We are a small workshop that builds robots to order, each for a single customer, mostly university labs.
They now ask for a full-size, two-legged humanoid robot that can also work outdoors in winter.

1. We expect to build 50 a year. Customers ask for changes, and these must not wait for new tooling.
2. It has 42 driven axes, to suit the labs' control software: six in each leg, one in the waist, three in the neck, seven in each arm and six in each five-fingered hand.
3. It stands between 1.5 and 1.85 m tall. Upright with its arms hanging, it passes through a 700 mm doorway.
4. It weighs 58 kg, ready to run.
5. It walks, jogs at 8 km/h and balances on either leg, also with that knee bent by 60 degrees.
6. The knees straighten fully and bend by at least 120 degrees. The thighs lift forward by at least 100 degrees.
7. Each hand handles 4 kg, also with the arm at full stretch.
8. It runs on 48 V and walks for two hours on one charge, at a mean draw of 450 W. The battery can be charged in place, and exchanged from outside.
9. It works in frost and dry snow, on paving and on trodden snow.
10. It sees obstacles all round and measures depth ahead.
11. During set-up it hangs in our gantry from two M8 eye bolts to DIN 580, with slings that spread outward at 45 degrees.
12. A person behind it can stop all drives with one button, while the computers keep running.
13. A leg or an arm comes off with hand tools.

# The design

The legs decide this machine. Jogging asks for fast, light legs that survive a footfall, and balancing on one bent leg asks for torque. I start there, with a working mass of 62 kg.

With the knee at 60 degrees and the hip above the foot, the knee stands 370 × sin 30° = 185 mm out of line. About 58 kg rests on it, so it needs 58 × 9.81 × 0.185 = 105 N m.

**Fast legs from low gearing**

A strain wave gear of 100 to 1 would give that torque from a small motor. But a rotor's inertia is felt at the joint by the square of the ratio, and the foot strikes the ground at every step. I take a wide, flat motor and a single planetary stage instead. A sun of 12 teeth, three planets of 63 and a ring of 138 give 1 + 138/12 = 12.5 to 1. The same rotor then feels 64 times lighter than behind 100 to 1.

The large drive, for hip pitch and knee, has a 130 × 22 motor of 5.5 N m rated and 15.3 peak. At 97% efficiency that makes 66 and 185 N m. The bent knee's 105 lies between them, so that stance is for moments. The hip turns at 6 × 1200 / 12.5 = 576 degrees a second, which moves a leg of 812 mm at about 8 m/s unloaded; 8 km/h is 2.2 m/s. Hip roll, hip yaw and waist share a smaller drive of the same layout, with 43 N m rated and 121 peak.

A knee drive at the knee would be simplest. Its motor alone weighs 1.42 kg, and 370 mm below the hip it would add 0.19 kg m² to every swing. So both large drives sit face to face on the hip's pitch axis, with the thigh between them, and a link takes the knee's torque down. The price is width at the hips: the two inner caps lie 36 mm apart.

**A knee that never reaches dead centre**

Crank, link and shin lever form a parallelogram of 34 by 370 mm. If the lever lay along the shin, the straight leg would be a dead centre. It leans 20 degrees forward, so the linkage stays 20 degrees clear when straight and 25 degrees clear at 135 of bend. On a straight knee the effective arm is only 34 × sin 20° = 11.6 mm, and peak torque puts 185 / 0.0116 = 15.9 kN in the link. The link is 42CrMo4, with 159 MPa in its 10 × 10 neck and 15,900 / (8 × 10) = 199 beside the bores of its eyes. The notch there about triples that, so the link's fatigue life has still to be worked out. Its pins are held on both sides, and its bushes see 15,900 / (12 × 10) = 132 MPa. Such bushes take about 250 at rest and 140 in slow motion; their wear in jogging must be calculated from the gait's loads, then tested. A tooth on the crank meets the thigh when the leg is straight.

At the ankle, a drive on each axis would put mass at the foot, and each would work alone. Two strain wave drives in the shin instead push rods to the heel, together for pitch and against each other for roll. In pitch they give 2 × 28 × 52/48 = 61 N m rated and 123 peak. The whole weight 150 mm ahead of the ankle asks for 91. At mid-travel a rod carries 57 / 0.048 = 1.2 kN, with the toes fully down about 2.2, and the longer one, 8 mm thick and 293 between its eyes, buckles at about 4.5 kN.

The hip turns in roll first, then yaw, then pitch. Hung from its roll drive alone, the leg would load one bearing with its full overhang. The cradle therefore also runs in a ball bearing in the pelvis front, about 135 mm ahead.

**Arms, hands and head**

Arms move slowly and must be slim, so here 100 to 1 wins. The smaller planetary drive is 104 mm across; a shoulder drive is 68 over its rim and gives 31 N m rated, 54 peak. Fourteen strain wave drives serve ankles, shoulders, elbows and the yaw axes of the arms. Wrists and neck use bought servo actuators.

Tendons would need tensioning. Each driven hand axis has a small linear actuator instead, pinned at both ends, and a crossed link curls the fingertip. With 4 kg hooked over four fingers at the second knuckle, each knuckle sees 9.8 × 0.034 = 0.33 N m of its 0.45.

The lidar hangs upside down under the head's platform. Four struts carry that platform; at the height of the lidar's dome, all stand behind its axis. One depth camera sits in the hood and one looks out of the belly.

**What 50 a year asks of the pieces**

Most links are milled from 7075, as plates and brackets with faces a cutter reaches. Drive housings are turned. Castings would need patterns, and a customer's change would wait for them. The torso frame is bolted 6061 plate, and covers and hands are printed in PA12. Only soles and port seals need moulds. Suns and planets are case-hardened 16MnCr5; ring gears are cut from tempered 42CrMo4.

**Snow, wires and the way in**

Large and medium drives have a lip seal at the output and an O-ring under the cap; the small ones have sealed bearings and, where they have a cap, a foam gasket under it. Silicone seals close the plug openings. The torso has to breathe: air enters under the chest and two fans blow it out high in the back.

Each drive's axis is taken by the rod of its output encoder, so no cable fits through. Cables run from plug to plug and hang in loops outside hips, knees, shoulders and elbows. They can snag and fell the robot, and nothing holds them in yet. Elastic straps must do so; their anchors and their stretch have to be worked out loop by loop, and tried over the full range. The sockets for 48 V, 12 V, data and the stop loop differ in size or key.

Assembly starts with the pelvis and the torso frame on its waist drive. Hip drives and electronics follow, then legs, shoulders, covers, battery, head and arms. A leg comes away at the thigh, which is split along the link's plane: unplug its cables, open their straps and their two clips on the knee drive, then undo the knee cap's screw and three M4 screws. An arm leaves below the shoulder drives, by one plug, its cable's strap and six M4 screws.

**Against the brief**

1. Changes without tooling: met, except for soles, seals and broached gear teeth. Changed ones must be cut from sheet, cast in printed moulds and wire-eroded in turn.
2. 42 axes: met, with 23 built drives, 7 servos and 12 hand actuators.
3. Size: met. Height is 72 + 740 + 137 + 74 + 387 + 260 = 1,670 mm. Width is about 450 over the shoulders, and about 510 over the slack cable loops at the thighs. The hanging arms must spread by about 8 degrees to clear the knee drives, which makes about 600 over the hands.
4. Mass: missed. Pelvis 5.5, torso 13.4, head 0.9 and twice 21.3 for leg and arm make an estimated 62.4 kg, and the stronger arm drives of point 7 will add to it. I know no cheap cure: would the labs accept that?
5. Gait: to be tested. One foot comes under the body's middle at about 120 / 877, or 7.8 degrees of roll, and the hip caps meet at about 11. Both feet cannot stand on one line. On one leg the hip roll drive needs about 45 N m against 43 rated, and the bent knee exceeds its rating too, so long stands will heat both. The controller therefore averages each leg drive's squared torque over a minute, and sets the other foot down before the average passes the square of the rating. From rest, a stand on the bent knee ends after 60 × (66/105)² = 24 s; on two feet each knee then holds about 52 N m.
6. Range: met, with 0 to 135 at the knee and 120 forward at the hip.
7. Payload: missed as a lasting hold at full stretch. The load alone puts 39.2 × 0.129 = 5.1 N m on wrist pitch, rated 5 with a peak of 11. With the elbow bent it can put 13.5 on arm yaw, rated 10 with a peak of 36. With the arm's own weight, shoulder and elbow drives run at about their ratings. Short lifts are within the peaks. Wrist pitch needs a stronger servo and arm yaw a larger gear; their extra mass means working out shoulder and elbow anew.
8. Two hours: 48 V × 20 Ah / 450 W = 2.1 hours on paper, to be tested. Frost may well take the margin; the pack then needs a heater or more cells. Charging and exchange through the back hatch: met.
9. Frost and snow: missed as drawn, and to be tested once mended. The torso's air inlet is the weak spot: it needs a snow screen, which isn't in the model yet. The 6902 bearings in the pelvis front are listed open, and must become sealed ones.
10. Sight: depth ahead is met. All-round sight is missed by four narrow sectors, where a strut hides 7 to 10 degrees each. The controller swings the head by 15 degrees and back once a second, to look past them.
11. Gantry: met. The eye bolts seat on steel lugs bolted to the torso's sides; robot and payload make 70 kg, against 100 for the slung pair. The outward pull puts about 0.9 kN on the two M4 screws of each lug, and a single one of class 8.8 bears about 5.
12. Stop: met in the gantry, missed outside it. The button drops the drive contactor and opens the battery's drive output. No joint has a brake, so a standing robot sinks; it should hang in the gantry whenever a stop is likely. Elsewhere a time relay must leave it power to halt its arms and squat first. The relay alone is not enough: the shins lean forward by 38 degrees at most, so a squat with the hips above the ankles lowers it by only 740 × (1 − cos 38°) = 157 mm, and without power it sinks on from there. A pose in which it rests without power, and the delay to reach it, have to be worked out and tested in slings.
13. Removal: met.

The model that follows still lacks the stronger arm drives, the cable straps, the snow screen, the sealed pelvis bearings and the delayed stop. It could fall on someone, so we release it only with the new stop, the cable straps and the guard against overheating.

design.py (build123d, millimetres) builds the pieces and their assembly, and ends with product, the parts list, where each made piece names the folder of its shop programs. Part 1 of 5:

FILE: design.py
"""Tiangong humanoid: 42 driven axes. In each link x points forward, y to the left and z up; the right side mirrors the left."""

import math
from bisect import bisect
from collections import namedtuple
from contextlib import contextmanager
from functools import cache
from itertools import accumulate
from types import SimpleNamespace

from build123d import *


# ---- Skeleton
ROLL_Y, LEG_Y, HIP_DROP = 58, 120, 137
THIGH, SHIN, ANKLE_HEIGHT = 370, 370, 72
WAIST_X, PELVIS_TOP = -16, 66
SHOULDER_Z, SHOULDER_FACE, SHOULDER_Y = 352, 141, 191
UPPER_ARM, ELBOW_OFFSET, FOREARM, WRIST = 255, 16, 200, 44
NECK_X, NECK_Z = -8, 387

POSE = {
    "hip roll": (1, 0), "hip yaw": (10, 2), "hip pitch": (-42, -25), "knee": (67, 56),
    "shoulder pitch": (-1, -10), "shoulder roll": (19, 10), "arm yaw": (12, -15), "elbow": (-79, -68),
    "wrist yaw": (0, 0), "wrist pitch": (0, -5), "wrist roll": (0, 0),
    "finger": (35, 5), "thumb swing": (75, 80), "thumb bend": (20, 30),
}
# Each range is its own axis's. Both legs spread freely; inward roll and wide yaw bring the two hips' drives together, and there the controller keeps the limbs apart
RANGE = {
    "hip roll": (-35, 35), "hip yaw": (-80, 80), "hip pitch": (-120, 30), "knee": (0, 135), "ankle pitch": (-38, 50), "ankle roll": (-25, 25),
    "waist": (-90, 90), "neck yaw": (-90, 90), "neck pitch": (-25, 25), "neck roll": (-25, 25),
    "shoulder pitch": (-160, 160), "shoulder roll": (-10, 150), "arm yaw": (-150, 150), "elbow": (-140, 0),
    "wrist yaw": (-150, 150), "wrist pitch": (-45, 45), "wrist roll": (-45, 45), "finger": (0, 85),
}

# ---- Fits and screws
LEAD_IN, PILOT_PLAY, BOND_GAP, PRESS, FIRM_PRESS = 0.4, 0.03, 0.05, 0.02, 0.03
QUENCH_RADIUS = 0.5  # inside corners of hardened pieces
SEAT_N6, SEAT_R6, PIN_F7 = 0.015, 0.03, 0.02  # under size: seats of needle cups in steel and in aluminium, pins in wrapped bushes
UNDER_CHROME = 0.035  # axles and pins are ground so far under size, and 10 microns of hard chrome bring them to g6
CLEARANCE = {2: 2.4, 2.5: 2.9, 3: 3.4, 4: 4.5, 5: 5.5, 6: 6.6, 8: 9}
CAP_HEAD = {2: 3.8, 2.5: 4.5, 3: 5.5, 4: 7, 5: 8.5, 6: 10}  # ISO 4762
BUTTON_HEAD = {3: 5.7, 4: 7.6, 5: 9.5, 6: 10.5, 8: 14}  # ISO 7380
HEX_KEY = {2: 1.5, 2.5: 2, 3: 2.5, 4: 3, 5: 4, 6: 5, 8: 6}
SUNK_HEAD = 2.24  # ISO 10642, times the thread

# ---- Drives: axis z, mounting face on z = 0, output face at z = OUT, motor below
BRACKET, OUT, PILOT_HEIGHT, OUTPUT_SCREWS = 7, 8, 2, 6
ROLLER_WIDTH, BOARD = 8, 1.6
SUN_TEETH, PLANET_TEETH, RING_TEETH, PLANETS, SHIFT, BACKLASH = 12, 63, 138, 3, 0.4, 0.05
PLANETARY_RATIO = 1 + RING_TEETH / SUN_TEETH
NOSE, SEAL_WIDTH, GEAR_FACE, SPIGOT, END_PLAY, PLANET_WASHER = 7, 4, -10, 1.5, 0.2, 0.5
RETAINER, RETAINER_SCREWS, RING_PROUD = 3, 8, 0.15  # the bearing stands proud of its seat by more than its width may fall short
CASE_SCREWS, CAP_SCREWS, CAP_WALL, BOARD_PAD = 8, 4, 4, 2
CAP_GAP, CAP_CORD, CAP_GROOVE = 0.2, 2, (2.8, 1.4)  # a cap bears on its board alone; the O-ring closes the gap at its rim
HUB_SPACER, SPLINE, PLANET_PIN = 8, 9, 12
HUB_BEARING = (20, 32, 7)  # 6804
SHAFT_BEARING = (8, 16, 5)  # 688
NOSE_BEARING = (5, 9, 3)  # MR95
ENCODER_MAGNET, ENCODER_ROD, RING_GAP, MAGNET_GAP = (4, 2), 2, 1.4, 2.5  # the gaps count from the board
MAGNET_CUP = (5, 1.5, 5)  # across, and how far it reaches over the magnet and over the rod
LEG_CABLE, HIP_CABLE, ARM_CABLE, SERVO_CABLE = 9.5, 8, 6.5, 4
BOOT_ELBOW = 3  # how far an angled boot stands out
# Twin sockets and their plugs. Those of one size differ in the place of the key, so that 48 V, 12 V, data and the stop loop cannot be crossed.
Port = namedtuple("Port", "name deep wide high key body length boot pin_hole rating")
HEAVY_PORT = Port("Heavy", 14, 45, 11.5, 0, 10, 18, LEG_CABLE + 2, 3, "2 power poles of 5 mm and 2 signal poles, 60 V 60 A, 150 A for 2 s")
POWER_PORT = Port("Power", 12, 35, 9.5, 0, 10, 17, HIP_CABLE + 1.5, 2, "2 power poles of 3.5 mm and 2 signal poles, 60 V 30 A, 75 A for 2 s")
SMALL_PORT = Port("Small", 7, 24, 7, 0, 8, 14, ARM_CABLE + 1.5, 1.4, "2 power poles of 2 mm and 2 signal poles, 60 V 15 A, 38 A for 2 s")
SUPPLY_PORT = SMALL_PORT._replace(name="Supply", key=-1, rating="2 power poles of 2 mm, 12 V 15 A")
SERVO_PORT = Port("Servo", 7, 20, 5.5, 0, 6, 12, SERVO_CABLE + 2, 1.2, "2 power and 2 signal poles, 60 V 5 A")
DATA_PORT = Port("Data", 7, 16, 4.5, -1, 8, 14, SERVO_CABLE + 2, 1, "4 signal poles, 60 V 1 A")
STOP_PORT = DATA_PORT._replace(name="Stop", key=1)
PORT_KEY, PORT_MARGIN, LEAD_CORE = (1, 0.8), 0.35, 0.8
CLIP_WIDTH, CLIP_BAND, CLIP_TAB, DRIVE_CLIP_X, FUSE_HOLDER = 8, 0.8, 5, 63, (13, 40)


def planetary_sizes(**given):
    d = SimpleNamespace(**given, fused=False, pilot=24, mount_screws=8, lead=2, ring=(17, 24, 2))
    d.od, d.case_pcd = d.motor.od + 14, d.motor.od + 6
    d.nose, d.collar = d.bearing[1] + 4, d.bearing[0] + 6
    d.orbit, d.sun_d = d.module * (SUN_TEETH + PLANET_TEETH) / 2, d.module * (SUN_TEETH + 2 + 2 * SHIFT)
    d.gear_end = GEAR_FACE - d.needle[2] - 1
    d.motor_z = d.gear_end - 1 - d.motor.length / 2
    d.floor = d.motor_z - d.motor.length / 2 - 1
    d.back = d.floor - 3
    d.web = d.gear_end - 1 - SPLINE
    d.bearing_z = d.web - 3
    d.lip = d.bearing_z - 2 * HUB_BEARING[2] - HUB_SPACER
    d.board_d, d.board_z, d.cap_pcd = d.cap - 10, d.back + d.well - BOARD_PAD, d.cap - 20
    d.cap_height, d.lead_x = d.port.high + 5.5 - d.well, -(d.board_d / 2 - 6)
    d.rod_top = d.board_z + MAGNET_GAP + ENCODER_MAGNET[1] + d.rod
    return d


LARGE = planetary_sizes(  # its board lies in a well inside the end windings, which keeps the cap low
    name="Large", module=0.9, needle=(10, 14, 10), bearing=(90, 106), cap=100, mount=(126, 5), output=(66, 6), dowel=5, rod=60, nose_play=0.15, port=HEAVY_PORT, port_x=39, well=3.2, edge=2.5,
    motor=SimpleNamespace(od=130, stack=22, length=35, gap_d=100, bore=84, rim=2.8, slots=24, poles=28, rated=5.5, peak=15.3, rpm=1200, grams=(1020, 400)))
MEDIUM = planetary_sizes(  # the wide rear edge lets the two yaw drives pass each other as the legs spread
    name="Medium", module=0.6, needle=(8, 12, 8), bearing=(60, 76), cap=80, mount=(92, 4), output=(46, 5), dowel=4, rod=65, nose_play=PILOT_PLAY, port=POWER_PORT, port_x=30, well=0, edge=7,
    motor=SimpleNamespace(od=90, stack=30, length=41, gap_d=67, bore=54, rim=2.2, slots=18, poles=20, rated=3.6, peak=10, rpm=1300, grams=(605, 270)))

SMALL_MOTOR = SimpleNamespace(name="Small", od=50, stack=8, length=16, gap_d=35, bore=26, rim=1.6, slots=18, poles=20, rated=0.25, peak=0.7, rpm=5000, grams=(84.5, 32.5))
LONG_MOTOR = SimpleNamespace(name="Shoulder", od=50, stack=14, length=22, gap_d=35, bore=26, rim=1.6, slots=18, poles=20, rated=0.44, peak=1.2, rpm=5000, grams=(130, 49))
WIDE_MOTOR = SimpleNamespace(name="Ankle", od=60, stack=10, length=18, gap_d=43, bore=33, rim=2.2, slots=18, poles=20, rated=0.5, peak=1.4, rpm=5000, grams=(135, 52))
WAVE_BEARING, WIDE_BEARING = (25, 41, ROLLER_WIDTH), (30, 55, 10)  # static ratings 3.83 and 8.36 kN
RING_NIP, WIDE_RIM = 0.1, (68, 11, 19)  # housing and bracket together are this much shallower than the outer ring; the rim round the wide bearing: across, long, long with its taper
CAN_LAP, SPLINE_SCREWS, CUP_SPACER, CUP_BOSS, CUP_PIN = 8, 6, 2.5, 3, (3, 10)
SMALL_CAN, SMALL_CAP_HEIGHT, SMALL_BOARD, SMALL_PAD, SMALL_CAP_PCD, GASKET = 54, SMALL_PORT.high + 6.5, 47, 3, 38, (1.5, 1)  # the gasket as cut and as squeezed
SET_20 = dict(size=20, spline=70, spigot=54, width=6, pcd=62, pitch_d=50.8, boss=32, cup_bore=16, boss_pcd=24, pin_pcd=25, hub=(21, 4.6), shaft=9,
              bearing=WIDE_BEARING, flange=45, output=(36, 4), mount=(64, 3), capped=True, winding_z=-7, wall=4, can_screws=3)
SET_17 = dict(size=17, spline=60, spigot=48, width=6.5, pcd=54, pitch_d=43.2, boss=27.2, cup_bore=11, boss_pcd=19, pin_pcd=20, hub=(18.8, 4.6), shaft=8,
              bearing=WAVE_BEARING, flange=37, output=(30, 4), mount=(54, 3), capped=True, winding_z=-7.5, wall=4, can_screws=3)
SET_14 = dict(size=14, spline=50, spigot=38, width=6, pcd=44, pitch_d=35.6, boss=23, cup_bore=11, boss_pcd=17, pin_pcd=18.5, hub=(14.6, 4), shaft=6,
              bearing=WAVE_BEARING, flange=37, output=(30, 4), mount=(46, 3), capped=False, winding_z=-10.5, wall=8, can_screws=6)
WIDE_FRONT = dict(bearing=WIDE_BEARING, flange=45, output=(35, 4), mount=(61.5, 3), wide=True)  # for the three drives that carry the whole arm


def wave_sizes(wide=False, fused=False, **given):
    """The heights of can, motor and board count from seat, the face that the circular spline lies on."""
    d = SimpleNamespace(**given, wide=wide, fused=fused, pilot=16, dowel=3, mount_screws=6, port=SMALL_PORT, port_x=21, well=0, lead=1, ring=(7, 18, 2))
    d.ledge = PILOT_HEIGHT - d.bearing[2]
    d.cup_z = d.ledge - CUP_SPACER
    d.nose_z = d.cup_z - CUP_BOSS + 0.5
    d.od, d.seat, d.motor_z = d.spline + 4, d.cup_z - d.cup, d.winding_z - d.motor.length / 2
    d.floor = d.motor_z - d.motor.length / 2 - 1
    d.back = d.floor - d.wall
    d.bearing_z, d.can_end = d.floor + 4.5, d.seat + d.back
    d.board_d, d.board_z, d.lead_x = SMALL_BOARD, d.back - SMALL_PAD, -14
    d.rod_top = d.seat + d.board_z + MAGNET_GAP + ENCODER_MAGNET[1] + d.rod
    return d


# rated and peak are the reducers' own; the motors give more at 75% efficiency. The shoulder's driver stops at 54 of 70 N m, for the output bearing's sake.
SHOULDER = wave_sizes(name="Shoulder", kind="high-torque cup component set", motor=LONG_MOTOR, cup=21.4, cup_screw="Cap", ratio=100, rated=31, peak=54, rod=65, grams=(75, 30, 45), **SET_17 | WIDE_FRONT)
ANKLE = wave_sizes(name="Ankle", kind="short cup component set", motor=WIDE_MOTOR, cup=8, cup_screw="Button", ratio=100, rated=28, peak=57, rod=45, grams=(95, 26, 62), **SET_20)
FLAT = wave_sizes(name="Flat", kind="short cup component set", motor=SMALL_MOTOR, cup=7, cup_screw="Button", ratio=100, rated=16, peak=37, rod=45, grams=(75, 18, 45), **SET_17)
SLIM_DRIVE = dict(name="Slim", kind="high-torque cup component set", motor=SMALL_MOTOR, cup=18.5, cup_screw="Cap", ratio=100, rated=10, peak=36, rod=65, grams=(45, 18, 27), **SET_14)
SLIM = wave_sizes(fused=True, **SLIM_DRIVE)  # wrist yaw: its board fuses the thin cable to wrist and hand
ARM = wave_sizes(**SLIM_DRIVE | WIDE_FRONT)  # arm yaw: its rim stands out of the arm under the shoulder

SERVO_PLATE, SERVO_PORT_Z = 4, 2
WRIST_SERVO = SimpleNamespace(name="Wrist", od=40, length=42, case_pcd=28, horn=26, horn_pcd=18, screws=4, rated=5, peak=11, speed=360, grams=(175, 25))
NECK_SERVO = SimpleNamespace(name="Neck", od=32, length=34, case_pcd=19, horn=20, horn_pcd=13, screws=3, rated=2.4, peak=4.8, speed=180, grams=(95, 12))

# ---- Pelvis and hips
CRADLE_X, YAW_FACE, PELVIS_PLATE, PELVIS_WALL = 60, -42, 10, 12
REAR_SCREW_Y, FRONT_SCREW_Y = (-103, -8, 8, 103), (-84, -40, 40, 84)
YAW_CABLE_WAY, GROMMET_WALL = (13, 22, 36, 6), 1.5  # half width, bottom, top and corner of the clear opening
TRUNNION_BEARING, TRUNNION_SCREW = (15, 28, 7), (54.5, 22)  # 6902
PELVIS_TAIL, PELVIS_DOWELS, TRUNNION_DOWEL = -135, {1: (67, 62), -1: (-64.5, 22)}, (55.5, 13.5)
HIP_HUB, HIP_NECK, HIP_PLATE = 34, 46, 12  # the hip bracket under the yaw drive: its radius, half its width at the corner, its thickness
HIP_SADDLE, HIP_FILLET = (20, 33), 3  # the saddle over the pitch drive: wide, deep

# ---- Thigh and knee
THIGH_HALF, THIGH_INSIDE, THIGH_BEVELS = 27, 19, (8, 3)
PITCH_FACE, KNEE_FACE = -27, 20  # mounting faces of the two large drives
THIGH_REAR, THIGH_FRONT = ((0, 0, 72), (-20, -258, 8)), ((11, -362, 22), (31, -85, 40))
THIGH_OUTLINE = (*THIGH_REAR, (-47, -306, -44), (0, -THIGH, 23), *THIGH_FRONT)
THIGH_WINDOW = ((-21, -120, 7), (11, -216, 6), (28, -121, 7))
THIGH_RELIEF, THIGH_STEP = ((66, -75, 13), (90, -100), (90, -15)), (32, 100, -112, -60, 10)  # clear yaw drive and cradle at full flexion
THIGH_POSTS, THIGH_DOWELS = ((56, -98), (-48, -98), (-15, -250)), ((59, -125), (51, -200))
KNEE_LEVER, KNEE_LEVER_ANGLE, KNEE_EYE = 34, 20, 11  # the lever leans forward from the shin's axis
LINK_BUSH, CRANK_BUSH, KNEE_NEEDLE = (12, 14, 10), (30, 34, 5), (16, 22, 16)  # wrapped bushes ISO 3547, sealed needle cup HK1616-2RS
LINK_SLOT, KNEE_CHEEK, KNEE_HEAD = 5.5, 5.5, 32
KNEE_HUB, KNEE_BOSS = (30, LINK_SLOT + KNEE_NEEDLE[2]), (40, 29.5)  # across, and y of the face: the shin's hub reaches into the boss of each thigh half
KNEE_STOP_ANGLE = 30  # the crank's tooth lies this far behind its pin, and meets the thigh when the leg is straight
PIN_HEAD, PIN_SCREW, PIN_WASHER, PIN_WAIST = (16, 2.5), (5, 10), (5.3, 15, 1.2), (9, 6)  # the pins of link and ankle; the washer is ISO 7093

# ---- Shin, ankle and foot
SHIN_HALF, SHIN_HEAD, SHIN_FORK, ANKLE_FACE, SHIN_WALL = 14, 18, (12, 19), 24, 4.5
ANKLE_DRIVES = ((-12, -78), (-12, -158))  # the upper one faces out, the lower one in
ANKLE_CRANK, CRANK_BOSS, HEEL, HEEL_Y, HEEL_SHAFT, ANKLE_RODS = 48, 6, 52, 30, 14, (246, 166)
ROD_END = SimpleNamespace(bore=8, ball=18, neck=11, width=16, eye=25, thick=5, reach=36, thread=14, nut=(13, 4))
ANKLE_BUSH, LUG_X, LUG_HALF, LUG_FOOT = (10, 12, 7), (21, 30), 10, -49
SOLE_TOP, FOOT_TOP, TREAD_PITCH = -56, -48, 16
LUG_SCREW_X, SHOE_SCREWS = (-60, -28, 28, 42), ((-30, 28), (-30, -28), (105, 30), (105, -30))
SHOE_ROWS = ((-56, -84, 180, 40, 47), (-43, -84, 176, 40, 46), (-30, -82, 148, 39, 42), (-18, -79, 102, 37, 37), (-6, -76, 68, 35, 33), (6, -74, 52, 34, 30))  # z, heel, toe, half widths

# ---- Torso
SIDE_Y, SIDE_X, SHELF = (74, 82), (-44, 53), 8
TRAY_Z, DECK_Z, SHELF_SCREW_X = 84, 314, (-38, 46)
BARREL, BARREL_FLANGE, BARREL_PCD, BARREL_SPIGOT = 74, 94, 84, 73
LIFTING_Y, LIFTING_BOSS, LIFTING_LEG, LIFTING_WASHER = 79, (20, 12), 8, (8.4, 24, 2)  # the boss seats an eye bolt DIN 580 M8; the washer is ISO 7093
PANEL, PANEL_SCREW_Z, BATTERY_SCREW_Z = 3, (70, 280), (130, 230)
BATTERY, COMPUTER, COMPUTER_SCREWS, IMU, IMU_AT = (102, 144, 162), (94, 108, 36), 70, (24, 34, 12), (-24, 47)
POWER_BOARD, POWER_BOARD_SCREWS, POWER_BOARD_Z, MOTION_COMPUTER_Z, STANDOFF = (110, 120), ((-36, 55), (50, 44)), 146, 250, 8
SIDE_SOCKETS = {"hip outlet": (-52, 41, 180, POWER_PORT), "arm outlet": (22, 58, 90, SMALL_PORT), "supply outlet": (-3, 58, 90, SUPPLY_PORT), "data outlet": (-24, 58, 90, DATA_PORT)}
BOARD_SOCKETS = {"leg outlet": (-52, 0, 180, HEAVY_PORT), "left neck outlet": (44.5, -58, -90, SERVO_PORT), "right stop outlet": (44.5, 58, 90, STOP_PORT)}
BOARD_SOCKETS |= {f"{side} {name}": (x, way * y, way * angle, port) for side, way in (("left", -1), ("right", 1)) for name, (x, y, angle, port) in SIDE_SOCKETS.items()}
BATTERY_SOCKET, BATTERY_SOCKET_X, CONTACTOR, CONTACTOR_X, POST_PITCH, POST_HOLE = (14, 56, 23), 35, (30, 30, 24), 8, 18, 4.5
CONSOLE, CONSOLE_X, CONSOLE_Z, HATCH, HATCH_SCREWS = (68, 40), -84, 140, (85, 89, 257), (48, (108, 236))  # hatch: half width, bottom, top
SHELL, SHELL_BOTTOM, SHELL_TOP, SHELL_EDGE, SEAM, YOKE_LAND = 2.5, 6, 385, 14, 0.3, 1.5
SHELL_SCREWS = ((30, 30), (30, 262), (-22, 30), (-22, 262))
BELLY, BREAST, BIB, BIB_TOP = (90, 60, 6), (126, 55, 237), (90, 53, 353), (62, 53, 385)
HIP_SIDE, ARMPIT, BLADE_SIDE = (56, 92, 6), (70, 123, 276), (-62, 123, 276)
LOIN, BLADE, NAPE = (-76, 55, 6), (-110, 60, 270), (-82, 62, 385)
FLANK_PANEL, FLANK_FLUTE, FLANK_PANEL_DEPTH = (8, 46, 172, 244, 10), (12, 34, 52, 164, 8), 1
YOKE_ROWS = ((396, 58.5, -78, 114, 36), (407, 54.5, -72, 85, 44))  # z, front, rear, half width, corner
BELLY_CAMERA, BELLY_CAMERA_Z, ARMPIT_HOLE = (25, 96, 24), 42, (-30, 300)
FAN, FAN_DEPTH, FAN_SCREWS, FAN_Y, FAN_Z, STOP_Z = 50, 15, 40, 27, 301, 346

# ---- Neck and head, from the neck's pivot
COLLAR_BALL, COLLAR_Z, COLLAR_OPENING, NECK_POST, NECK_TOP = 63.5, 32, 34, 14, 90
PLATFORM_Z, PLATFORM_HALF, STRUT = 191, 48, 8
STRUTS = (((0, 13, 84), (-8, 30, 107), (-17, 42, 132), (-19, 43, 164), (-19, 42, 193)), ((-11, 8, 84), (-33, 25, 107), (-49, 37, 132), (-50, 38, 164), (-46, 38, 193)))
HOOD_ROWS = ((-74, 38, 150, 213), (-48, 56, 136, 231), (-10, 60, 134, 248), (32, 57, 140, 260), (74, 50, 152, 260))  # x, half width, bottom, top
CREST_ROWS = ((-68, 14, 196, 222), (-48, 20, 204, 236), (-10, 24, 218, 253), (22, 22, 226, 260), (42, 16, 230, 256))
TEMPLE_WINDOW, BROW_VENT = ((14, 215, 2), (24, 215, 2), (21, 225, 2)), ((26, 241, 3), (38, 244, 3.5))
HOOD_RIM, HOOD_SCREW_X = 156, (-30, 14)
LIDAR, LIDAR_X, LIDAR_SCREWS, HEAD_CAMERA, HEAD_CAMERA_AT = 54, 2, 30, (20, 42, 24), (32, 238)

# ---- Arm
ROLL_FACE, ARM_YAW_Z, ELBOW_FACE, ELBOW_BASE, WRIST_YAW_Z, WRIST_BASE = 21, -45, 18, 46, -46, 29
TUBE_END, TUBE_PCD, TUBE_SCREWS = 48, 24, 4

# ---- Hand, from the wrist's roll axis; a finger runs along x, with its back toward z
PALM_TOP, KNUCKLE_Z, FINGER_PITCH, PALM_Y = -26, -119, 20, (-13, 8)
PALM_OUTLINE = ((-26, -36, 10), (-37, -102, 4), (37, -102, 4), (26, -36, 10))
HAND_SCREWS, HAND_BACK_SCREWS = ((-8, -7), (9, -7), (-8, 2), (9, 2)), ((-16, -31), (20, -96), (-20, -96))
PHALANX, THUMB_PHALANX, FINGERTIP, FINGER_HALF = 34, 28, 35, 8.5
KNUCKLE_PIN, TAIL_PIN, THUMB_PIN, THUMB_ROOT_PIN = 82, 76, 22, 24  # lengths
PIN_SEAT = 2.3  # as printed: a long pin slides through all its lugs, and epoxy fills the gap in the outer ones
FINGER_PIN, PIN_PLAY, FINGER_LEVER, COUPLER, COUPLER_ANGLE, TONGUE = 2, 0.2, 8.8, 5.5, 132, 2
ACTUATOR, ACTUATOR_TAIL, ACTUATOR_PIVOT = (40, 11), 5, (-50, 4.5)
ACTUATOR_NOSE = ACTUATOR_PIVOT[0] - ACTUATOR_TAIL + ACTUATOR[0]
THUMB_ROOT, THUMB_KNUCKLE, THUMB_ANGLE = (28, 0, -41), (52, 48, 0), 55
HAND_BOARD, HAND_BOARD_AT, HAND_BOARD_SCREW = (41, 14), (-7, 2, -56), 17

# ---- Finishes
DARK, GUNMETAL = "#26272b anodised aluminium", "#62656e anodised aluminium"
SILVER, CHARCOAL, BLACK, WHITE = "#8b90a3 paint", "#24262d paint", "#1d1d20 plastic", "#eeeef2 plastic"

X, Y, Z = Vector(1, 0, 0), Vector(0, 1, 0), Vector(0, 0, 1)
ABOVE, BELOW = (Align.CENTER, Align.CENTER, Align.MIN), (Align.CENTER, Align.CENTER, Align.MAX)
CUT = Mode.SUBTRACT
OVER = Rot(180, 0, 0)


# ======== Features: each adds to the part that is being built, or cuts it


def spot(point, normal=Z, across=None):
    """A place on a face, with z along the face's normal."""
    normal = Vector(normal)
    return Plane(point, across or (Z if abs(normal.X) > 0.9 else X), normal).location


def heading(place, way):
    return (place * Pos(way)).position - place.position


def polar(radius, angle):
    return radius * math.cos(math.radians(angle)), radius * math.sin(math.radians(angle))


def circle_of(at, pcd, count, start=0):
    return [at * Pos(*polar(pcd / 2, start + 360 * k / count)) for k in range(count)]


def grid_of(at, long, wide):
    return [at * Pos(i * long / 2, j * wide / 2) for i in (-1, 1) for j in (-1, 1)]


def round_about(diameter, z, count):
    """Places on a cylinder, facing outward."""
    return [Rot(0, 0, 180 + 360 * k / count) * spot((diameter / 2, 0, z), X) for k in range(count)]


def turned(*corners, mode=Mode.ADD):
    """Revolves a half section about z. A corner is (diameter, z) or (diameter, z, chamfer)."""
    points, section = [Vector(c[0] / 2, c[1]) for c in corners], []
    for k, (corner, p) in enumerate(zip(corners, points)):
        beside = points[k - 1], points[(k + 1) % len(points)]
        section += [p + (q - p).normalized() * corner[2] for q in beside] if len(corner) > 2 else [p]
    with BuildSketch(Plane.XZ) as half:
        Polygon(*section, align=None)
    revolve(half.sketch, Axis.Z, mode=mode)


def ease_corner(part, diameter, z):
    fillet([e for e in part.edges().filter_by(GeomType.CIRCLE) if abs(2 * e.radius - diameter) + abs(e.arc_center.Z - z) < 0.01], QUENCH_RADIUS)


def outline(circles):
    """The face inside a band that runs anticlockwise round circles (u, v, radius): a negative radius is a hollow, none a corner."""
    circles = [(Vector(c[0], c[1]), c[2] if len(c) > 2 else 0) for c in circles]
    if len(circles) == 1:
        return Face(Wire.make_circle(circles[0][1], Plane(circles[0][0])))
    runs, edges = [], []
    for (p, r), (q, s) in zip(circles, circles[1:] + circles[:1]):
        angle = math.degrees(math.atan2((q - p).Y, (q - p).X) - math.acos((r - s) / (q - p).length))
        runs.append((p + Vector(polar(r, angle)), q + Vector(polar(s, angle)), angle))
    for k, (p, r) in enumerate(circles):
        (_, start, come), (end, onward, go) = runs[k - 1], runs[k]
        if r:
            sweep_angle = (go - come) % 360 if r > 0 else -((come - go) % 360)
            edges.append(Edge.make_three_point_arc(start, p + Vector(polar(r, come + sweep_angle / 2)), end))
        edges.append(Edge.make_line(end, onward))
    return Face(Wire(edges))


def oblong(u0, u1, v0, v1, r=0):
    return (u0 + r, v0 + r, r), (u1 - r, v0 + r, r), (u1 - r, v1 - r, r), (u0 + r, v1 - r, r)


def both_sides(*half):
    """An outline that is symmetric about v, from its half at positive u, listed upward."""
    return (*half, *((-c[0], *c[1:]) for c in reversed(half) if c[0]))


def slab(axis, start, end, circles, mode=Mode.ADD):
    """Extrudes an outline along "x" (drawn in y, z), "y" (x, z) or "z" (x, y)."""
    low, high = sorted((start, end))
    plane = {"x": Plane.YZ.offset(low), "y": Plane.XZ.offset(-high), "z": Plane.XY.offset(low)}[axis]
    with BuildSketch(plane) as profile:
        add(outline(circles))
    extrude(profile.sketch, high - low, dir=plane.z_dir, mode=mode)


def bosses(spots, diameter, height):
    with Locations(*spots):
        Cylinder(diameter / 2, height, align=ABOVE)


def holes(spots, diameter, depth):
    with Locations(*spots):
        Cylinder(diameter / 2, depth, align=BELOW, mode=CUT)


def bore(at, diameter, depth, lead=LEAD_IN):
    """A seat with its lead-in."""
    holes([at], diameter, depth)
    with Locations(at):
        Cone(diameter / 2, diameter / 2 + lead, lead, align=BELOW, mode=CUT)


def countersunk(spots, thread, depth):
    holes(spots, CLEARANCE[thread], depth)
    with Locations(*spots):
        Cone(thread / 2, SUNK_HEAD * thread / 2, (SUNK_HEAD - 1) * thread / 2, align=BELOW, mode=CUT)


def counterbored(seats, thread, depth, above):
    """Holes for cap screws whose heads bear at seats."""
    holes(seats, CLEARANCE[thread], depth)
    holes([s * OVER for s in seats], CAP_HEAD[thread] + 0.5, above)


def mount_screws(d, at):
    return circle_of(at * Pos(0, 0, BRACKET), d.mount[0], d.mount_screws)


def output_screws(d, at, thick=BRACKET):
    return circle_of(at * Pos(0, 0, OUT + thick), d.output[0], OUTPUT_SCREWS, 30)


def dowel_spot(d, at):
    return at * Pos(-d.output[0] / 2, 0, OUT)


def drive_seat(d, at):
    """Pilot bore and screw holes in the bracket that carries a drive."""
    if d.port == SMALL_PORT:
        bore(at * OVER, d.bearing[1], PILOT_HEIGHT)  # clamps the output bearing's outer ring
        holes([at * OVER], d.flange + 1, BRACKET)
    else:
        bore(at * OVER, d.nose, BRACKET)
    countersunk(mount_screws(d, at), d.mount[1], BRACKET)


def output_seat(d, at, thick=BRACKET):
    """Pilot bore, dowel hole and screw holes in the link that a drive turns."""
    bore(at * Pos(0, 0, OUT) * OVER, d.pilot, thick)
    holes([dowel_spot(d, at) * OVER], d.dowel, thick)
    countersunk(output_screws(d, at, thick), d.output[1], thick)


def case_screws(s, at, thick=SERVO_PLATE):
    """A servo's origin is its middle, and its horn faces z."""
    return circle_of(at * OVER * Pos(0, 0, s.length / 2 + thick), s.case_pcd, s.screws, 180 / s.screws)


def horn_screws(s, at, thick=SERVO_PLATE):
    return circle_of(at * Pos(0, 0, s.length / 2 + thick), s.horn_pcd, s.screws, 180 / s.screws)


def clip_screw(d, at):
    """at lies on the face under a cable of diameter d, with x toward the clip's screw."""
    return at * Pos(d / 2 + CLIP_TAB, 0)


def opposite(place):
    """The same place on the right side."""
    origin, x, z = (Vector(v.X, -v.Y, v.Z) for v in (place.position, heading(place, X), heading(place, Z)))
    return Plane(origin, x, z).location


def clip_holes(clips, depth):
    holes([clip_screw(d, place) for d, at in clips for place in (at, opposite(at))], 3, depth)


def mirrored(left):
    with BuildPart() as right:
        add(left.mirror(Plane.XZ))
    return right.part


def oval(x, half, low, high, fullness):
    """A section across x; a fullness of 2 is an ellipse, 6 nearly square."""
    def swell(v):
        return math.copysign(abs(v) ** (2 / fullness), v)

    fine = [Vector(x, half * swell(s), (low + high) / 2 - (high - low) / 2 * swell(c)) for c, s in (polar(1, k / 2) for k in range(721))]
    run = [0, *accumulate((b - a).length for a, b in zip(fine, fine[1:]))]
    marks = [(bisect(run, run[-1] * k / 24) - 1, run[-1] * k / 24) for k in range(24)]
    points = [fine[i] + (fine[i + 1] - fine[i]) * ((s - run[i]) / (run[i + 1] - run[i])) for i, s in marks]
    return Wire([Edge.make_spline(points, periodic=True, parameters=list(range(25)))])


def flowing(rows, fullness, wall=0):
    """A smooth body through rows (x, half width, bottom, top); with a wall, the room inside it."""
    ends = {0: wall, len(rows) - 1: -wall}
    return Solid.make_loft([oval(x + ends.get(k, 0), half - wall, low + wall, high - wall, fullness) for k, (x, half, low, high) in enumerate(rows)])


def gear_flanks(module, teeth, shift, thinner, addendum=1.0, dedendum=1.25):
    """For each tooth, the points of its rising and of its falling flank: an involute of 20 degrees."""
    pitch, pressure = module * teeth / 2, math.radians(20)
    base, root, tip = pitch * math.cos(pressure), pitch + module * (shift - dedendum), pitch + module * (shift + addendum)
    thick = module * (math.pi / 2 + 2 * shift * math.tan(pressure)) - thinner

    def half_angle(r):
        roll = math.acos(min(base / r, 1))
        return math.degrees(thick / (2 * pitch) + math.tan(pressure) - pressure - math.tan(roll) + roll)

    foot = max(base, root)
    radii = [root] * (root < base) + [foot, (foot + tip) / 2, tip]
    return [[polar(r, 360 * k / teeth + way * half_angle(r)) for r in radii[::-way]] for k in range(teeth) for way in (-1, 1)]


def gear_face(z, flanks):
    edges = []
    for k, flank in enumerate(flanks):
        upward = flank[::-1] if k % 2 else flank
        edges += [Edge.make_line(*upward[:2])] * (len(flank) > 3) + [Edge.make_three_point_arc(*upward[-3:])]
        edges.append(Edge.make_line(flank[-1], flanks[(k + 1) % len(flanks)][0]))
    return Pos(0, 0, z) * Face(Wire(edges))


# ======== Standard parts


def key_socket(z, across, depth):
    with BuildSketch(Plane.XY.offset(z)) as hexagon:
        RegularPolygon(across / 2, 6, major_radius=False)
    extrude(hexagon.sketch, -depth, mode=CUT)


def make_cap_screw(d, length):
    with BuildPart() as screw:
        turned((0, -length), (d, -length, d / 8), (d, 0), (CAP_HEAD[d], 0), (CAP_HEAD[d], d, d / 10), (0, d))
        key_socket(d, HEX_KEY[d], d / 2)
    return screw.part


def make_sunk_screw(d, length):
    with BuildPart() as screw:
        turned((0, -length), (d, -length, d / 10), (d, (1 - SUNK_HEAD) * d / 2), (SUNK_HEAD * d, 0), (0, 0))
        key_socket(0, 0.8 * HEX_KEY[d], 0.4 * d)
    return screw.part


def make_button_screw(d, length):
    with BuildPart() as screw:
        turned((0, -length), (d, -length, d / 8), (d, 0), (BUTTON_HEAD[d], 0), (BUTTON_HEAD[d], 0.1 * d), (0.8 * BUTTON_HEAD[d], 0.36 * d), (0.9 * d, 0.55 * d), (0, 0.55 * d))
        key_socket(0.55 * d, 0.8 * HEX_KEY[d], 0.35 * d)
    return screw.part


def make_tapping_screw(d, length):
    with BuildPart() as screw:
        turned((0, -length), (0.2 * d, -length), (d, 0.8 * d - length), (d, 0), (1.9 * d, 0), (1.9 * d, 0.83 * d, d / 3), (0, 0.83 * d))
        key_socket(0.83 * d, 0.7 * d, 0.45 * d)
    return screw.part


def make_set_screw(d, length):
    with BuildPart() as screw:
        turned((0, -length), (d, -length, 0.15 * d), (d, 0, d / 10), (0, 0))
        key_socket(0, d / 2, 0.6 * d)
    return screw.part


def make_dowel(d, length):
    with BuildPart() as pin:
        turned((0, 0), (d, 0, d / 10), (d, length, d / 10), (0, length))
    return pin.part


def make_ring(inside, outside, width):
    with BuildPart() as ring:
        turned((inside, 0), (outside, 0), (outside, width), (inside, width))
    return ring.part


def make_inner_ring(inside, outside, width):
    return make_ring(inside, inside + 0.32 * (outside - inside), width)


def make_outer_ring(inside, outside, width):
    return make_ring(inside + 0.32 * (outside - inside) + 0.1, outside, width)


def make_roller_outer(inside, outside, width=ROLLER_WIDTH):
    track, middle = (inside + outside) / 2 + 0.2, width / 2
    with BuildPart() as ring:
        turned((track, 0), (outside, 0, LEAD_IN), (outside, width, LEAD_IN), (track, width), (track, middle + 2), (track + 4, middle), (track, middle - 2))
    return ring.part


def make_roller_inner(inside, outside, width=ROLLER_WIDTH):
    """The row of crossed rollers is the ridge on this ring."""
    track, middle = (inside + outside) / 2, width / 2
    with BuildPart() as ring:
        turned((inside, 0, LEAD_IN), (track, 0), (track, middle - 2), (track + 4, middle), (track, middle + 2), (track, width), (inside, width, LEAD_IN))
    return ring.part


def make_needle_bearing(inside, outside, width):
    with BuildPart() as cup:
        turned((inside + 0.04, 0, LEAD_IN), (outside, 0, LEAD_IN), (outside, width, LEAD_IN), (inside + 0.04, width, LEAD_IN))
    return cup.part


def make_bush(inside, outside, width):
    return make_ring(inside + 0.025, outside + FIRM_PRESS, width)


def make_o_ring(d):
    with BuildPart() as ring:
        Torus((d.cap - CAP_WALL) / 2, CAP_CORD / 2)
    return ring.part


def make_lip_seal(d):
    with BuildPart() as seal:
        turned((d.collar + 8, 0), (d.collar + 8, SEAL_WIDTH), (d.collar + 1, SEAL_WIDTH), (d.collar, 1.5), (d.collar, 0.8), (d.collar + 2, 0.8), (d.collar + 3, 3), (d.collar + 6, 3), (d.collar + 6, 0))
    return seal.part


def make_stator(m):
    """Lamination stack with its potted coils; the origin is the stack's middle."""
    stack, end, outer, inner = m.stack / 2, m.length / 2, m.od - 2 * m.rim, m.gap_d + 2.6
    with BuildPart() as stator:
        turned((m.gap_d, -stack), (inner, -stack), (inner, -end, 1), (outer, -end, 1), (outer, -stack), (m.od, -stack),
               (m.od, stack), (outer, stack), (outer, end, 1), (inner, end, 1), (inner, stack), (m.gap_d, stack))
        with Locations((0, 0, end), (0, 0, -end)), PolarLocations((outer + inner) / 4, m.slots, 180 / m.slots):
            Box((outer - inner) / 2 + 2, 1.2, 1.5 * (end - stack), mode=CUT)
    return stator.part


def make_rotor(m):
    with BuildPart() as rotor:
        Cylinder(m.gap_d / 2 - 0.6, m.stack + 4)
        Hole(m.bore / 2)
        with PolarLocations(m.gap_d / 2 - 0.6, m.poles, 180 / m.poles):
            Box(3.5, 0.5, m.stack + 4, mode=CUT)  # between the magnets
    return rotor.part


def plug_shape(port, play):
    """One corner is cut off, so that it goes in one way up."""
    wide, high = port.wide / 4 - 0.8 + play, port.high / 2 - 0.7 + play
    return (-wide, -high), (wide, -high), (wide, high - 1), (wide - 1, high), (-wide, high)


def nose_shape(port):
    """With the groove that takes the socket's key."""
    (first, *rest), (wide, deep) = plug_shape(port, 0), PORT_KEY
    u, v = port.key * abs(first[0]) / 2, first[1]
    return first, (u - wide / 2, v), (u - wide / 2, v + deep), (u + wide / 2, v + deep), (u + wide / 2, v), *rest


def socket_mouths(port, x, z):
    for y in (-port.wide / 4, port.wide / 4):
        slab("x", x + 2 - port.deep, x, [(u + y, v + z + port.high / 2) for u, v in nose_shape(port)], CUT)


def make_socket(port):
    """Twin socket, bus in and bus out; its mouths face x at x = 0, and it stands on z = 0."""
    with BuildPart() as socket:
        slab("z", 0, port.high, oblong(-port.deep, 0, -port.wide / 2, port.wide / 2))
        socket_mouths(port, 0, 0)
    return socket.part


def make_plug(port, boot=True):
    """The boot is moulded over the cable's sheath; a blanking plug has none."""
    with BuildPart() as plug:
        slab("x", 2 - port.deep, 0, nose_shape(port))
        slab("x", 0, port.body, plug_shape(port, 0.3))
        if boot:
            slab("x", port.body, port.length, oblong(-port.boot / 2 - 1, port.boot / 2 + 1, -port.boot / 2, port.boot / 2, 2))
    return plug.part


def make_angled_plug(port):
    """For the foot of the power board: the cable leaves backward, past the board's edge."""
    with BuildPart() as plug:
        add(make_plug(port, boot=False))
        slab("z", -port.boot / 2 - BOOT_ELBOW, port.boot / 2 - 1, oblong(port.body, port.body + port.boot, -port.boot / 2 - 1, port.boot / 2 + 1, 2))
    return plug.part


def make_cable_clip(d):
    middle = d / 2 + CLIP_BAND
    with BuildPart() as clip:
        slab("y", -CLIP_WIDTH / 2, CLIP_WIDTH / 2, [(0, middle, middle)])
        slab("z", 0, CLIP_BAND, oblong(0, d / 2 + CLIP_TAB + 3.5, -CLIP_WIDTH / 2, CLIP_WIDTH / 2))
        slab("y", -CLIP_WIDTH, CLIP_WIDTH, [(0, middle, d / 2)], CUT)
        holes([clip_screw(d, Pos(0, 0, CLIP_BAND))], 3.2, CLIP_BAND)
    return clip.part


def make_fuse_holder():
    """It lies along y, with an ear like a cable clip's."""
    wide, long = FUSE_HOLDER
    with BuildPart() as holder:
        slab("y", -long / 2, long / 2, oblong(-wide / 2, wide / 2, 0, wide, 4))
        slab("z", 0, 2, oblong(0, wide / 2 + CLIP_TAB + 4, -5, 5))
        holes([clip_screw(wide, Pos(0, 0, 2))], CLEARANCE[3], 2)
    return holder.part


# ======== Planetary drives: large for hip pitch and knee, medium for hip roll, hip yaw and waist


def case_spots(d, z):
    return circle_of(Pos(0, 0, z), d.case_pcd, CASE_SCREWS, 180 / CASE_SCREWS)


def cap_spots(d, z):
    """The screws that hold cap and driver board, facing backward."""
    if d.port == SMALL_PORT:
        return circle_of(Pos(0, 0, z) * OVER, SMALL_CAP_PCD, 2, 90)
    return circle_of(Pos(0, 0, z) * OVER, d.cap_pcd, CAP_SCREWS, 180 / CAP_SCREWS)


def retainer_spots(d, z):
    return circle_of(Pos(0, 0, z) * OVER, d.bearing[1] + 7, RETAINER_SCREWS, 180 / RETAINER_SCREWS)


def drive_clips(d):
    """The large drives hold both their cables behind the plugs."""
    return {way: spot((DRIVE_CLIP_X, -way * d.port.wide / 4, d.back), -Z, -Y * way) for way in (1, -1) if d.port == HEAVY_PORT}


def spline_flanks(d):
    return gear_flanks(d.module, SUN_TEETH, SHIFT, BACKLASH - BOND_GAP, 1.1, 0.7)


def ring_flanks(d):
    return gear_flanks(d.module, RING_TEETH, -SHIFT, -BACKLASH, 1.25, 0.7)


def motor_housing(d):
    m, mouth, seat = d.motor, d.gear_end + SPIGOT, d.motor_z - d.motor.stack / 2
    room, post = m.od - 2 * m.rim + 2, HUB_BEARING[1] + 6
    well = [(d.board_d + 1, d.back + d.well), (d.board_d + 1, d.back)] if d.well else []
    over_well = [(d.cap, d.floor), (d.cap, d.floor + d.well)] if d.well else []
    with BuildPart() as housing:
        turned((HUB_BEARING[1] - 3, d.back + d.well), *well, (d.od, d.back, d.edge), (d.od, mouth, LEAD_IN), (m.od + BOND_GAP, mouth, LEAD_IN), (m.od + BOND_GAP, seat), (room, seat),
               (room, d.floor), *over_well, (post, d.floor + d.well), (post, d.bearing_z), (HUB_BEARING[1], d.bearing_z, LEAD_IN), (HUB_BEARING[1], d.lip), (HUB_BEARING[1] - 3, d.lip))
        inner, outer = (d.cap - CAP_WALL + way * CAP_GROOVE[0] for way in (-1, 1))
        turned((inner, d.back), (outer, d.back), (outer, d.back + CAP_GROOVE[1]), (inner, d.back + CAP_GROOVE[1]), mode=CUT)
        holes(case_spots(d, mouth), 3, 10)
        bosses(cap_spots(d, d.back + d.well), 6.5, BOARD_PAD)
        holes(cap_spots(d, d.board_z), 3, 8)
        for at in drive_clips(d).values():
            holes([clip_screw(LEG_CABLE, at)], 3, 7.5)
        holes([Pos(d.lead_x - 1, 0, d.floor + d.well)], 10, d.floor - d.back)  # phase leads
    return housing.part


def bearing_housing(d):
    rear, seat, lip, seal = GEAR_FACE - SPIGOT, GEAR_FACE + RETAINER, d.bearing[1] - 5, d.collar + 8
    with BuildPart() as housing:
        turned((d.bearing[1], seat + RING_PROUD, LEAD_IN), (d.motor.od + BOND_GAP, seat + RING_PROUD), (d.motor.od + BOND_GAP, rear, LEAD_IN), (d.od, rear, LEAD_IN), (d.od, 0, LEAD_IN),
               (d.nose - d.nose_play, 0), (d.nose - d.nose_play, NOSE, LEAD_IN), (seal, NOSE, LEAD_IN), (seal, NOSE - SEAL_WIDTH), (lip, NOSE - SEAL_WIDTH),
               (lip, seat + ROLLER_WIDTH), (d.bearing[1], seat + ROLLER_WIDTH))
        holes(circle_of(Pos(), d.mount[0], d.mount_screws), d.mount[1], -rear)
        counterbored(case_spots(d, -5), 3, 7, 5)
        holes(retainer_spots(d, seat), 2.5, -seat)
    return housing.part


def ring_blank(d):
    front, rear, tips = GEAR_FACE - SPIGOT, d.gear_end + SPIGOT, d.module * (RING_TEETH - 3)
    with BuildPart() as blank:
        turned((tips, d.gear_end), (d.motor.od, d.gear_end, LEAD_IN), (d.motor.od, rear), (d.od, rear, LEAD_IN), (d.od, front, LEAD_IN),
               (d.motor.od, front), (d.motor.od, GEAR_FACE, LEAD_IN), (tips, GEAR_FACE))
        holes(case_spots(d, front), CLEARANCE[3], front - rear)
    return blank.part


def ring_gear(d):
    with BuildPart() as ring:
        add(ring_blank(d))
        extrude(gear_face(d.gear_end, ring_flanks(d)), GEAR_FACE - d.gear_end, dir=Z, mode=CUT)
    return ring.part


def planet_blank(d, over=0):
    tip, root, width = d.module * (PLANET_TEETH + 2 - 2 * SHIFT) + over, d.module * (PLANET_TEETH - 3), d.needle[2]
    with BuildPart() as blank:
        turned((d.needle[1] - SEAT_N6, 0, LEAD_IN), (tip, 0), (tip, width), (d.needle[1] - SEAT_N6, width, LEAD_IN))
        holes(circle_of(Pos(0, 0, width), round((root + d.needle[1]) / 2), 6), round(0.28 * (root - d.needle[1])), width)
    return blank.part


def planet(d):
    with BuildPart() as wheel:
        add(planet_blank(d, over=1))
        extrude(gear_face(0, gear_flanks(d.module, PLANET_TEETH, -SHIFT, BACKLASH)), d.needle[2], dir=Z, mode=Mode.INTERSECT)
    return wheel.part


def sun_blank(d, over=0):
    tip, way = d.sun_d + over, ENCODER_ROD + 0.5
    with BuildPart() as blank:
        turned((way, d.web), (tip, d.web), (tip, GEAR_FACE), (way, GEAR_FACE))
    return blank.part


def sun(d):
    """Its teeth run on into the rotor hub as a spline."""
    with BuildPart() as pinion:
        add(sun_blank(d, over=1))
        extrude(gear_face(d.web, gear_flanks(d.module, SUN_TEETH, SHIFT, BACKLASH)), GEAR_FACE - d.web, dir=Z, mode=Mode.INTERSECT)
    return pinion.part


def planet_pin(d):
    """z = 0 lies in the carrier's face. Pressed home on the floor of its hole, it leaves the planet its end play."""
    neck = -PLANET_WASHER - d.needle[2] - 2 * END_PLAY
    with BuildPart() as pin:
        turned((0, neck - 1.5), (d.needle[1] + 2, neck - 1.5, 0.3), (d.needle[1] + 2, neck), (d.needle[0], neck), (d.needle[0], PLANET_PIN, 2 * LEAD_IN), (0, PLANET_PIN))
        ease_corner(pin, d.needle[0], neck)
    return pin.part


def carrier(d):
    shoulder, hollow = GEAR_FACE + RETAINER, d.output[0] - 16
    with BuildPart() as flange:
        turned((0, -4), (hollow, -4), (hollow, GEAR_FACE, LEAD_IN), (d.collar - 1, GEAR_FACE), (d.collar - 1, shoulder), (d.bearing[0], shoulder), (d.bearing[0], OUT, LEAD_IN),
               (d.pilot - PILOT_PLAY, OUT), (d.pilot - PILOT_PLAY, OUT + PILOT_HEIGHT, LEAD_IN), (0, OUT + PILOT_HEIGHT))
        for at in circle_of(Pos(0, 0, GEAR_FACE) * OVER, 2 * d.orbit, PLANETS):
            bore(at, d.needle[0] - FIRM_PRESS, PLANET_PIN)
            holes([at], 4.2, OUT - GEAR_FACE)  # lets the air out and a drift in
        holes(output_screws(d, Pos(), 0), d.output[1], OUT - GEAR_FACE)
        holes([dowel_spot(d, Pos())], d.dowel, 7)
        holes([Pos(0, 0, d.rod_top)], ENCODER_ROD, d.rod_top + 4)  # the rod bottoms here, which sets its magnet's air gap
    return flange.part

def output_collar(d):
    """Clamps the bearing's inner ring under the driven link; the lip seal runs on it."""
    low = GEAR_FACE + RETAINER + ROLLER_WIDTH
    with BuildPart() as collar:
        turned((d.bearing[0] - 2 * PRESS, low, LEAD_IN), (d.collar, low, LEAD_IN), (d.collar, OUT, 0.8), (d.bearing[0] - 2 * PRESS, OUT))
    return collar.part


def retainer(d):
    """Its own screws clamp the bearing's outer ring against the housing's lip."""
    inside, outside = d.bearing[1] - 5, d.bearing[1] + 13.6
    with BuildPart() as ring:
        turned((inside, 0), (outside, 0), (outside, RETAINER, 1.3), (inside, RETAINER))
        countersunk(retainer_spots(d, 0), 2.5, RETAINER)
    return ring.part


def ring_seat(d):
    """The encoder ring has as many poles as the motor, and its rim runs 0.5 over the chip that reads the rotor's electrical angle."""
    return (d.ring[0] - PILOT_PLAY, d.board_z + RING_GAP, 0.3), (d.ring[0] - PILOT_PLAY, d.board_z + RING_GAP + d.ring[2])


def hub_blank(d):
    m, journal = d.motor, HUB_BEARING[0]
    front, rear, seat, nose = d.motor_z + m.stack / 2 + 2, d.motor_z - m.stack / 2 + 4, m.bore - PILOT_PLAY, d.web + SPLINE
    pilot, hollow, tail = round(d.module * (SUN_TEETH - 1), 1), d.ring[0] - 3, d.board_z + RING_GAP
    with BuildPart() as hub:
        turned((hollow, tail), *ring_seat(d), (journal, tail + d.ring[2], LEAD_IN), (journal, d.bearing_z), (journal + 3, d.bearing_z), (journal + 3, d.web),
               (seat - 5, d.web), (seat - 5, rear), (seat, rear, LEAD_IN), (seat, front), (m.bore + 4, front), (m.bore + 4, front + 1.5), (journal + 3, front + 1.5),
               (journal + 3, nose, LEAD_IN), (pilot, nose), (pilot, d.web), (hollow, d.web))
        holes(circle_of(Pos(0, 0, nose), (m.bore + 18) / 2, 6), round((m.bore - 36) * 0.42), SPLINE)
    return hub.part


def rotor_hub(d):
    with BuildPart() as hub:
        add(hub_blank(d))
        extrude(gear_face(d.web, spline_flanks(d)), SPLINE, dir=Z, mode=CUT)
    return hub.part


def make_hub_spacer():
    with BuildPart() as spacer:
        turned((HUB_BEARING[1] - 4, 0), (HUB_BEARING[1] - 0.1, 0, LEAD_IN), (HUB_BEARING[1] - 0.1, HUB_SPACER, LEAD_IN), (HUB_BEARING[1] - 4, HUB_SPACER))
    return spacer.part


def make_magnet_cup():
    """Centres the output encoder's magnet on the end of its rod, which lies at z = 0."""
    (across, lip, sleeve), seat, way = MAGNET_CUP, ENCODER_MAGNET[0] + BOND_GAP, ENCODER_ROD + PILOT_PLAY
    with BuildPart() as cup:
        turned((seat, -lip), (across, -lip), (across, sleeve, LEAD_IN), (way, sleeve, 0.3), (way, 0), (seat, 0))
    return cup.part


def port_window(d, z):
    """The way for the plugs through a cap's wall; z is the board's outer face. Over a well it is open at the rim."""
    slab("x", d.port_x - 1, d.board_d, oblong(-d.port.wide / 2 - 1, d.port.wide / 2 + 1, z - d.port.high - PORT_MARGIN, z + PORT_MARGIN + d.well, 1.6), CUT)


def port_seal(d):
    """Closes the cap's window round both plugs, in the socket's coordinates. Its wall is squeezed by a fifth, and the plugs' boots keep it in."""
    port, over = d.port, 0.25
    sides = -port.wide / 2 - 1 - over, port.wide / 2 + 1 + over, -PORT_MARGIN - over, port.high + PORT_MARGIN + over
    with BuildPart() as seal:
        slab("x", 0.5, port.body, oblong(*sides, 0 if d.well else 1.6 + over)[:2] + oblong(*sides, 1.6 + over)[2:])
        holes([Pos(-d.port_x, 0)], d.board_d, 1)
        for y in (-port.wide / 4, port.wide / 4):
            slab("x", 0, port.body, [(u + y, v + port.high / 2) for u, v in plug_shape(port, 0.3)], CUT)
    return seal.part


def drive_cap(d):
    """z = 0 is the housing's rear face."""
    inside, roof, board = d.cap - 2 * CAP_WALL, 1.5 - d.cap_height, d.well - BOARD_PAD - BOARD
    with BuildPart() as cap:
        turned((0, -d.cap_height), (d.cap, -d.cap_height, 1), (d.cap, -CAP_GAP), (inside, -CAP_GAP), (inside, roof), (0, roof))
        for k in range(CAP_SCREWS):
            angle = 180 / CAP_SCREWS + 360 * k / CAP_SCREWS
            slab("z", roof, board, [(*polar(d.cap_pcd / 2, angle), 3.3), (*polar(inside / 2, angle), 3.3)])
        fillet([e for e in cap.edges().filter_by(Axis.Z) if abs(math.hypot(e.center().X, e.center().Y) - inside / 2) < 0.01 and e.length < board - roof + 0.01], 2.2)
        countersunk(cap_spots(d, -d.cap_height), 3, d.cap_height)
        port_window(d, board)
    return cap.part


def phase_pad(d, k):
    return d.lead_x + 1, 1.7 * k * d.lead


def power_pins(port, place):
    """Plus and minus of each mouth of a twin socket. They lie the same way round in both, since a plug fits either."""
    return [place * Pos(-0.3 * port.deep, port.wide * k / 8) for k in (1, 3, -3, -1)]


def driver_board(d):
    """The encoder chips are underneath, the power stage on top."""
    with BuildPart() as board:
        Cylinder(d.board_d / 2, BOARD, align=ABOVE)
        holes(cap_spots(d, 0), 2.7 if d.port == SMALL_PORT else 3.2, BOARD)
        holes(power_pins(d.port, Pos(d.port_x, 0, BOARD)), d.port.pin_hole, BOARD)
        holes([Pos(*phase_pad(d, k), BOARD) for k in (-1, 0, 1)], LEAD_CORE * d.lead, BOARD)
    return board.part


# ======== Strain wave drives: ankle, shoulder, flat (elbow) and slim (wrist yaw, and arm yaw with the wide front)


def spline_spots(d, z):
    return circle_of(Pos(0, 0, z) * OVER, d.pcd, SPLINE_SCREWS, 30)


def cup_spots(d, z):
    return circle_of(Pos(0, 0, z) * OVER, d.boss_pcd, SPLINE_SCREWS)


def cup_pin_spots(d, z):
    return circle_of(Pos(0, 0, z) * OVER, d.pin_pcd, 2, 90)


def make_circular_spline(d):
    """Its spigot centres it in the gear housing."""
    spigot = d.spigot - 0.02
    with BuildPart() as ring:
        turned((d.pitch_d + 0.1, 0), (d.pitch_d + 0.6, PILOT_HEIGHT), (spigot, PILOT_HEIGHT, 0.3), (spigot, 0), (d.spline, 0, 0.5), (d.spline, -d.width, 0.5), (d.pitch_d + 0.1, -d.width))
        holes(spline_spots(d, -d.width), 3.5, d.width)
    return ring.part


def make_flexspline(d):
    outer, inner = d.pitch_d - 0.3, d.pitch_d - 1.6
    with BuildPart() as cup:
        turned((d.cup_bore, d.cup), (d.boss, d.cup), (d.boss, d.cup - 0.3), (outer, d.cup - 0.3, 1.6), (outer, -d.width), (inner, -d.width),
               (inner, d.cup - 0.9, 1.3), (d.boss, d.cup - 0.9), (d.boss, d.cup - CUP_BOSS), (d.cup_bore, d.cup - CUP_BOSS))
        holes(cup_spots(d, d.cup - CUP_BOSS), CLEARANCE[4], CUP_BOSS)
        holes(cup_pin_spots(d, d.cup - CUP_BOSS), CUP_PIN[0], CUP_BOSS)
    return cup.part


def make_wave_generator(d):
    race, end = d.pitch_d - 2, -d.width - d.hub[1]
    with BuildPart() as plug:
        turned((d.shaft, 0), (race, 0), (race, 0.3 - d.width), (race - 4, 0.3 - d.width), (race - 4, -4), (race - 8, -4), (race - 8, 0.3 - d.width),
               (d.hub[0], 0.3 - d.width), (d.hub[0], end), (d.shaft, end, 0.5))
    return plug.part


def gear_housing(d):
    """Its face stops short of the bracket, so that the mounting screws press the bearing's outer ring shut."""
    race, lap, (rim, long, taper) = d.bearing[1], d.seat + CAN_LAP, WIDE_RIM
    front = [(rim, -RING_NIP, LEAD_IN), (rim, -long), (d.od, -taper)] if d.wide else [(d.od, -RING_NIP, LEAD_IN)]
    with BuildPart() as housing:
        turned((race, -RING_NIP, LEAD_IN), *front, (d.od, lap), (d.spline, lap), (d.spline, d.seat, LEAD_IN), (d.spigot, d.seat, 0.3),
               (d.spigot, d.ledge - 1.5), (race - 5, d.ledge - 1.5), (race - 5, d.ledge), (race, d.ledge))
        holes(spline_spots(d, d.seat), 3, 7.5)
        holes(round_about(d.spline, d.seat + CAN_LAP / 2, d.can_screws), 3, 9)
        holes(circle_of(Pos(), d.mount[0], d.mount_screws), 3, 7)
    return housing.part


def motor_can(d):
    m, seat, heads, post = d.motor, d.motor_z - d.motor.stack / 2, -d.width - 3.5, SHAFT_BEARING[1] + 4
    room, lip = m.od - 2 * m.rim + 1.2, d.bearing_z - SHAFT_BEARING[2]
    if d.capped:
        outside = (m.od + 4, d.back), (m.od + 4, heads - 7), (d.od, heads - 2)
        mouth = (d.spline + BOND_GAP, CAN_LAP, LEAD_IN), (d.spline + BOND_GAP, heads), (m.od + BOND_GAP, heads, LEAD_IN)
    else:  # the limb's tube slips over the rear end
        outside = (d.spline, d.back, LEAD_IN), (d.spline, d.back + CAN_LAP - 1), (d.od, d.back + CAN_LAP - 1)
        mouth = ((m.od + BOND_GAP, CAN_LAP, LEAD_IN),)
    with BuildPart() as can:
        turned((d.ring[1] + 1.5, d.back + 1), (d.ring[1] + 1.5, d.back), *outside, (d.od, CAN_LAP, LEAD_IN), *mouth, (m.od + BOND_GAP, seat), (room, seat), (room, d.floor),
               (post, d.floor), (post, d.bearing_z + 1), (SHAFT_BEARING[1], d.bearing_z + 1, LEAD_IN), (SHAFT_BEARING[1], lip), (SHAFT_BEARING[1] - 2, lip), (SHAFT_BEARING[1] - 2, d.back + 1))
        bosses(cap_spots(d, d.back), 5.5, SMALL_PAD)
        holes(cap_spots(d, d.board_z), 2.5, SMALL_PAD + d.wall)
        holes([Pos(d.lead_x, 0, d.floor)], 6, d.wall)  # phase leads
        holes(round_about(d.od, CAN_LAP / 2, d.can_screws), CLEARANCE[3], 3)
        if not d.capped:
            holes(tube_screws(d.spline, d.back), 3, 7)
    return can.part


def tube_screws(diameter, z):
    """Round the slim can's rear end, whose face lies at z."""
    return [Rot(0, 0, 180 / TUBE_SCREWS) * s for s in round_about(diameter, z + (CAN_LAP - 1) / 2, TUBE_SCREWS)]


def output_flange(d):
    """Its rear spigot centres the flexspline, and holds the rotor's front bearing."""
    low, spigot, shoulder, floor = d.ledge + 0.05, d.cup_bore - PILOT_PLAY, d.output[0], d.nose_z + NOSE_BEARING[2] + 0.6
    with BuildPart() as flange:
        turned((0, low), (7, low), (7, floor), (NOSE_BEARING[1], floor), (NOSE_BEARING[1], d.nose_z, 0.3), (spigot, d.nose_z, 0.3), (spigot, low), (d.bearing[0], low, LEAD_IN),
               (d.bearing[0], PILOT_HEIGHT), (shoulder, PILOT_HEIGHT), (shoulder, PILOT_HEIGHT + 0.5), (d.flange, PILOT_HEIGHT + 0.5), (d.flange, OUT, LEAD_IN),
               (d.pilot - PILOT_PLAY, OUT), (d.pilot - PILOT_PLAY, OUT + PILOT_HEIGHT, LEAD_IN), (0, OUT + PILOT_HEIGHT))
        holes(output_screws(d, Pos(), 0), d.output[1], OUT - PILOT_HEIGHT)
        holes([dowel_spot(d, Pos())], d.dowel, OUT - PILOT_HEIGHT)
        holes(cup_spots(d, low), 4, 9)
        holes(cup_pin_spots(d, low), CUP_PIN[0], 6)
        holes([Pos(0, 0, d.rod_top)], ENCODER_ROD, d.rod_top - low)  # the rod bottoms here
    return flange.part


def cup_spacer(d):
    """Between flexspline and bearing; the flexspline's screws draw it onto the inner ring, and two hardened pins pass through it."""
    with BuildPart() as spacer:
        Cylinder(d.bearing[0] / 2 + 2.5, CUP_SPACER, align=ABOVE)
        Hole(d.cup_bore / 2)
        holes(cup_spots(d, 0), CLEARANCE[4], CUP_SPACER)
        holes(cup_pin_spots(d, 0), CUP_PIN[0], CUP_SPACER)
    return spacer.part
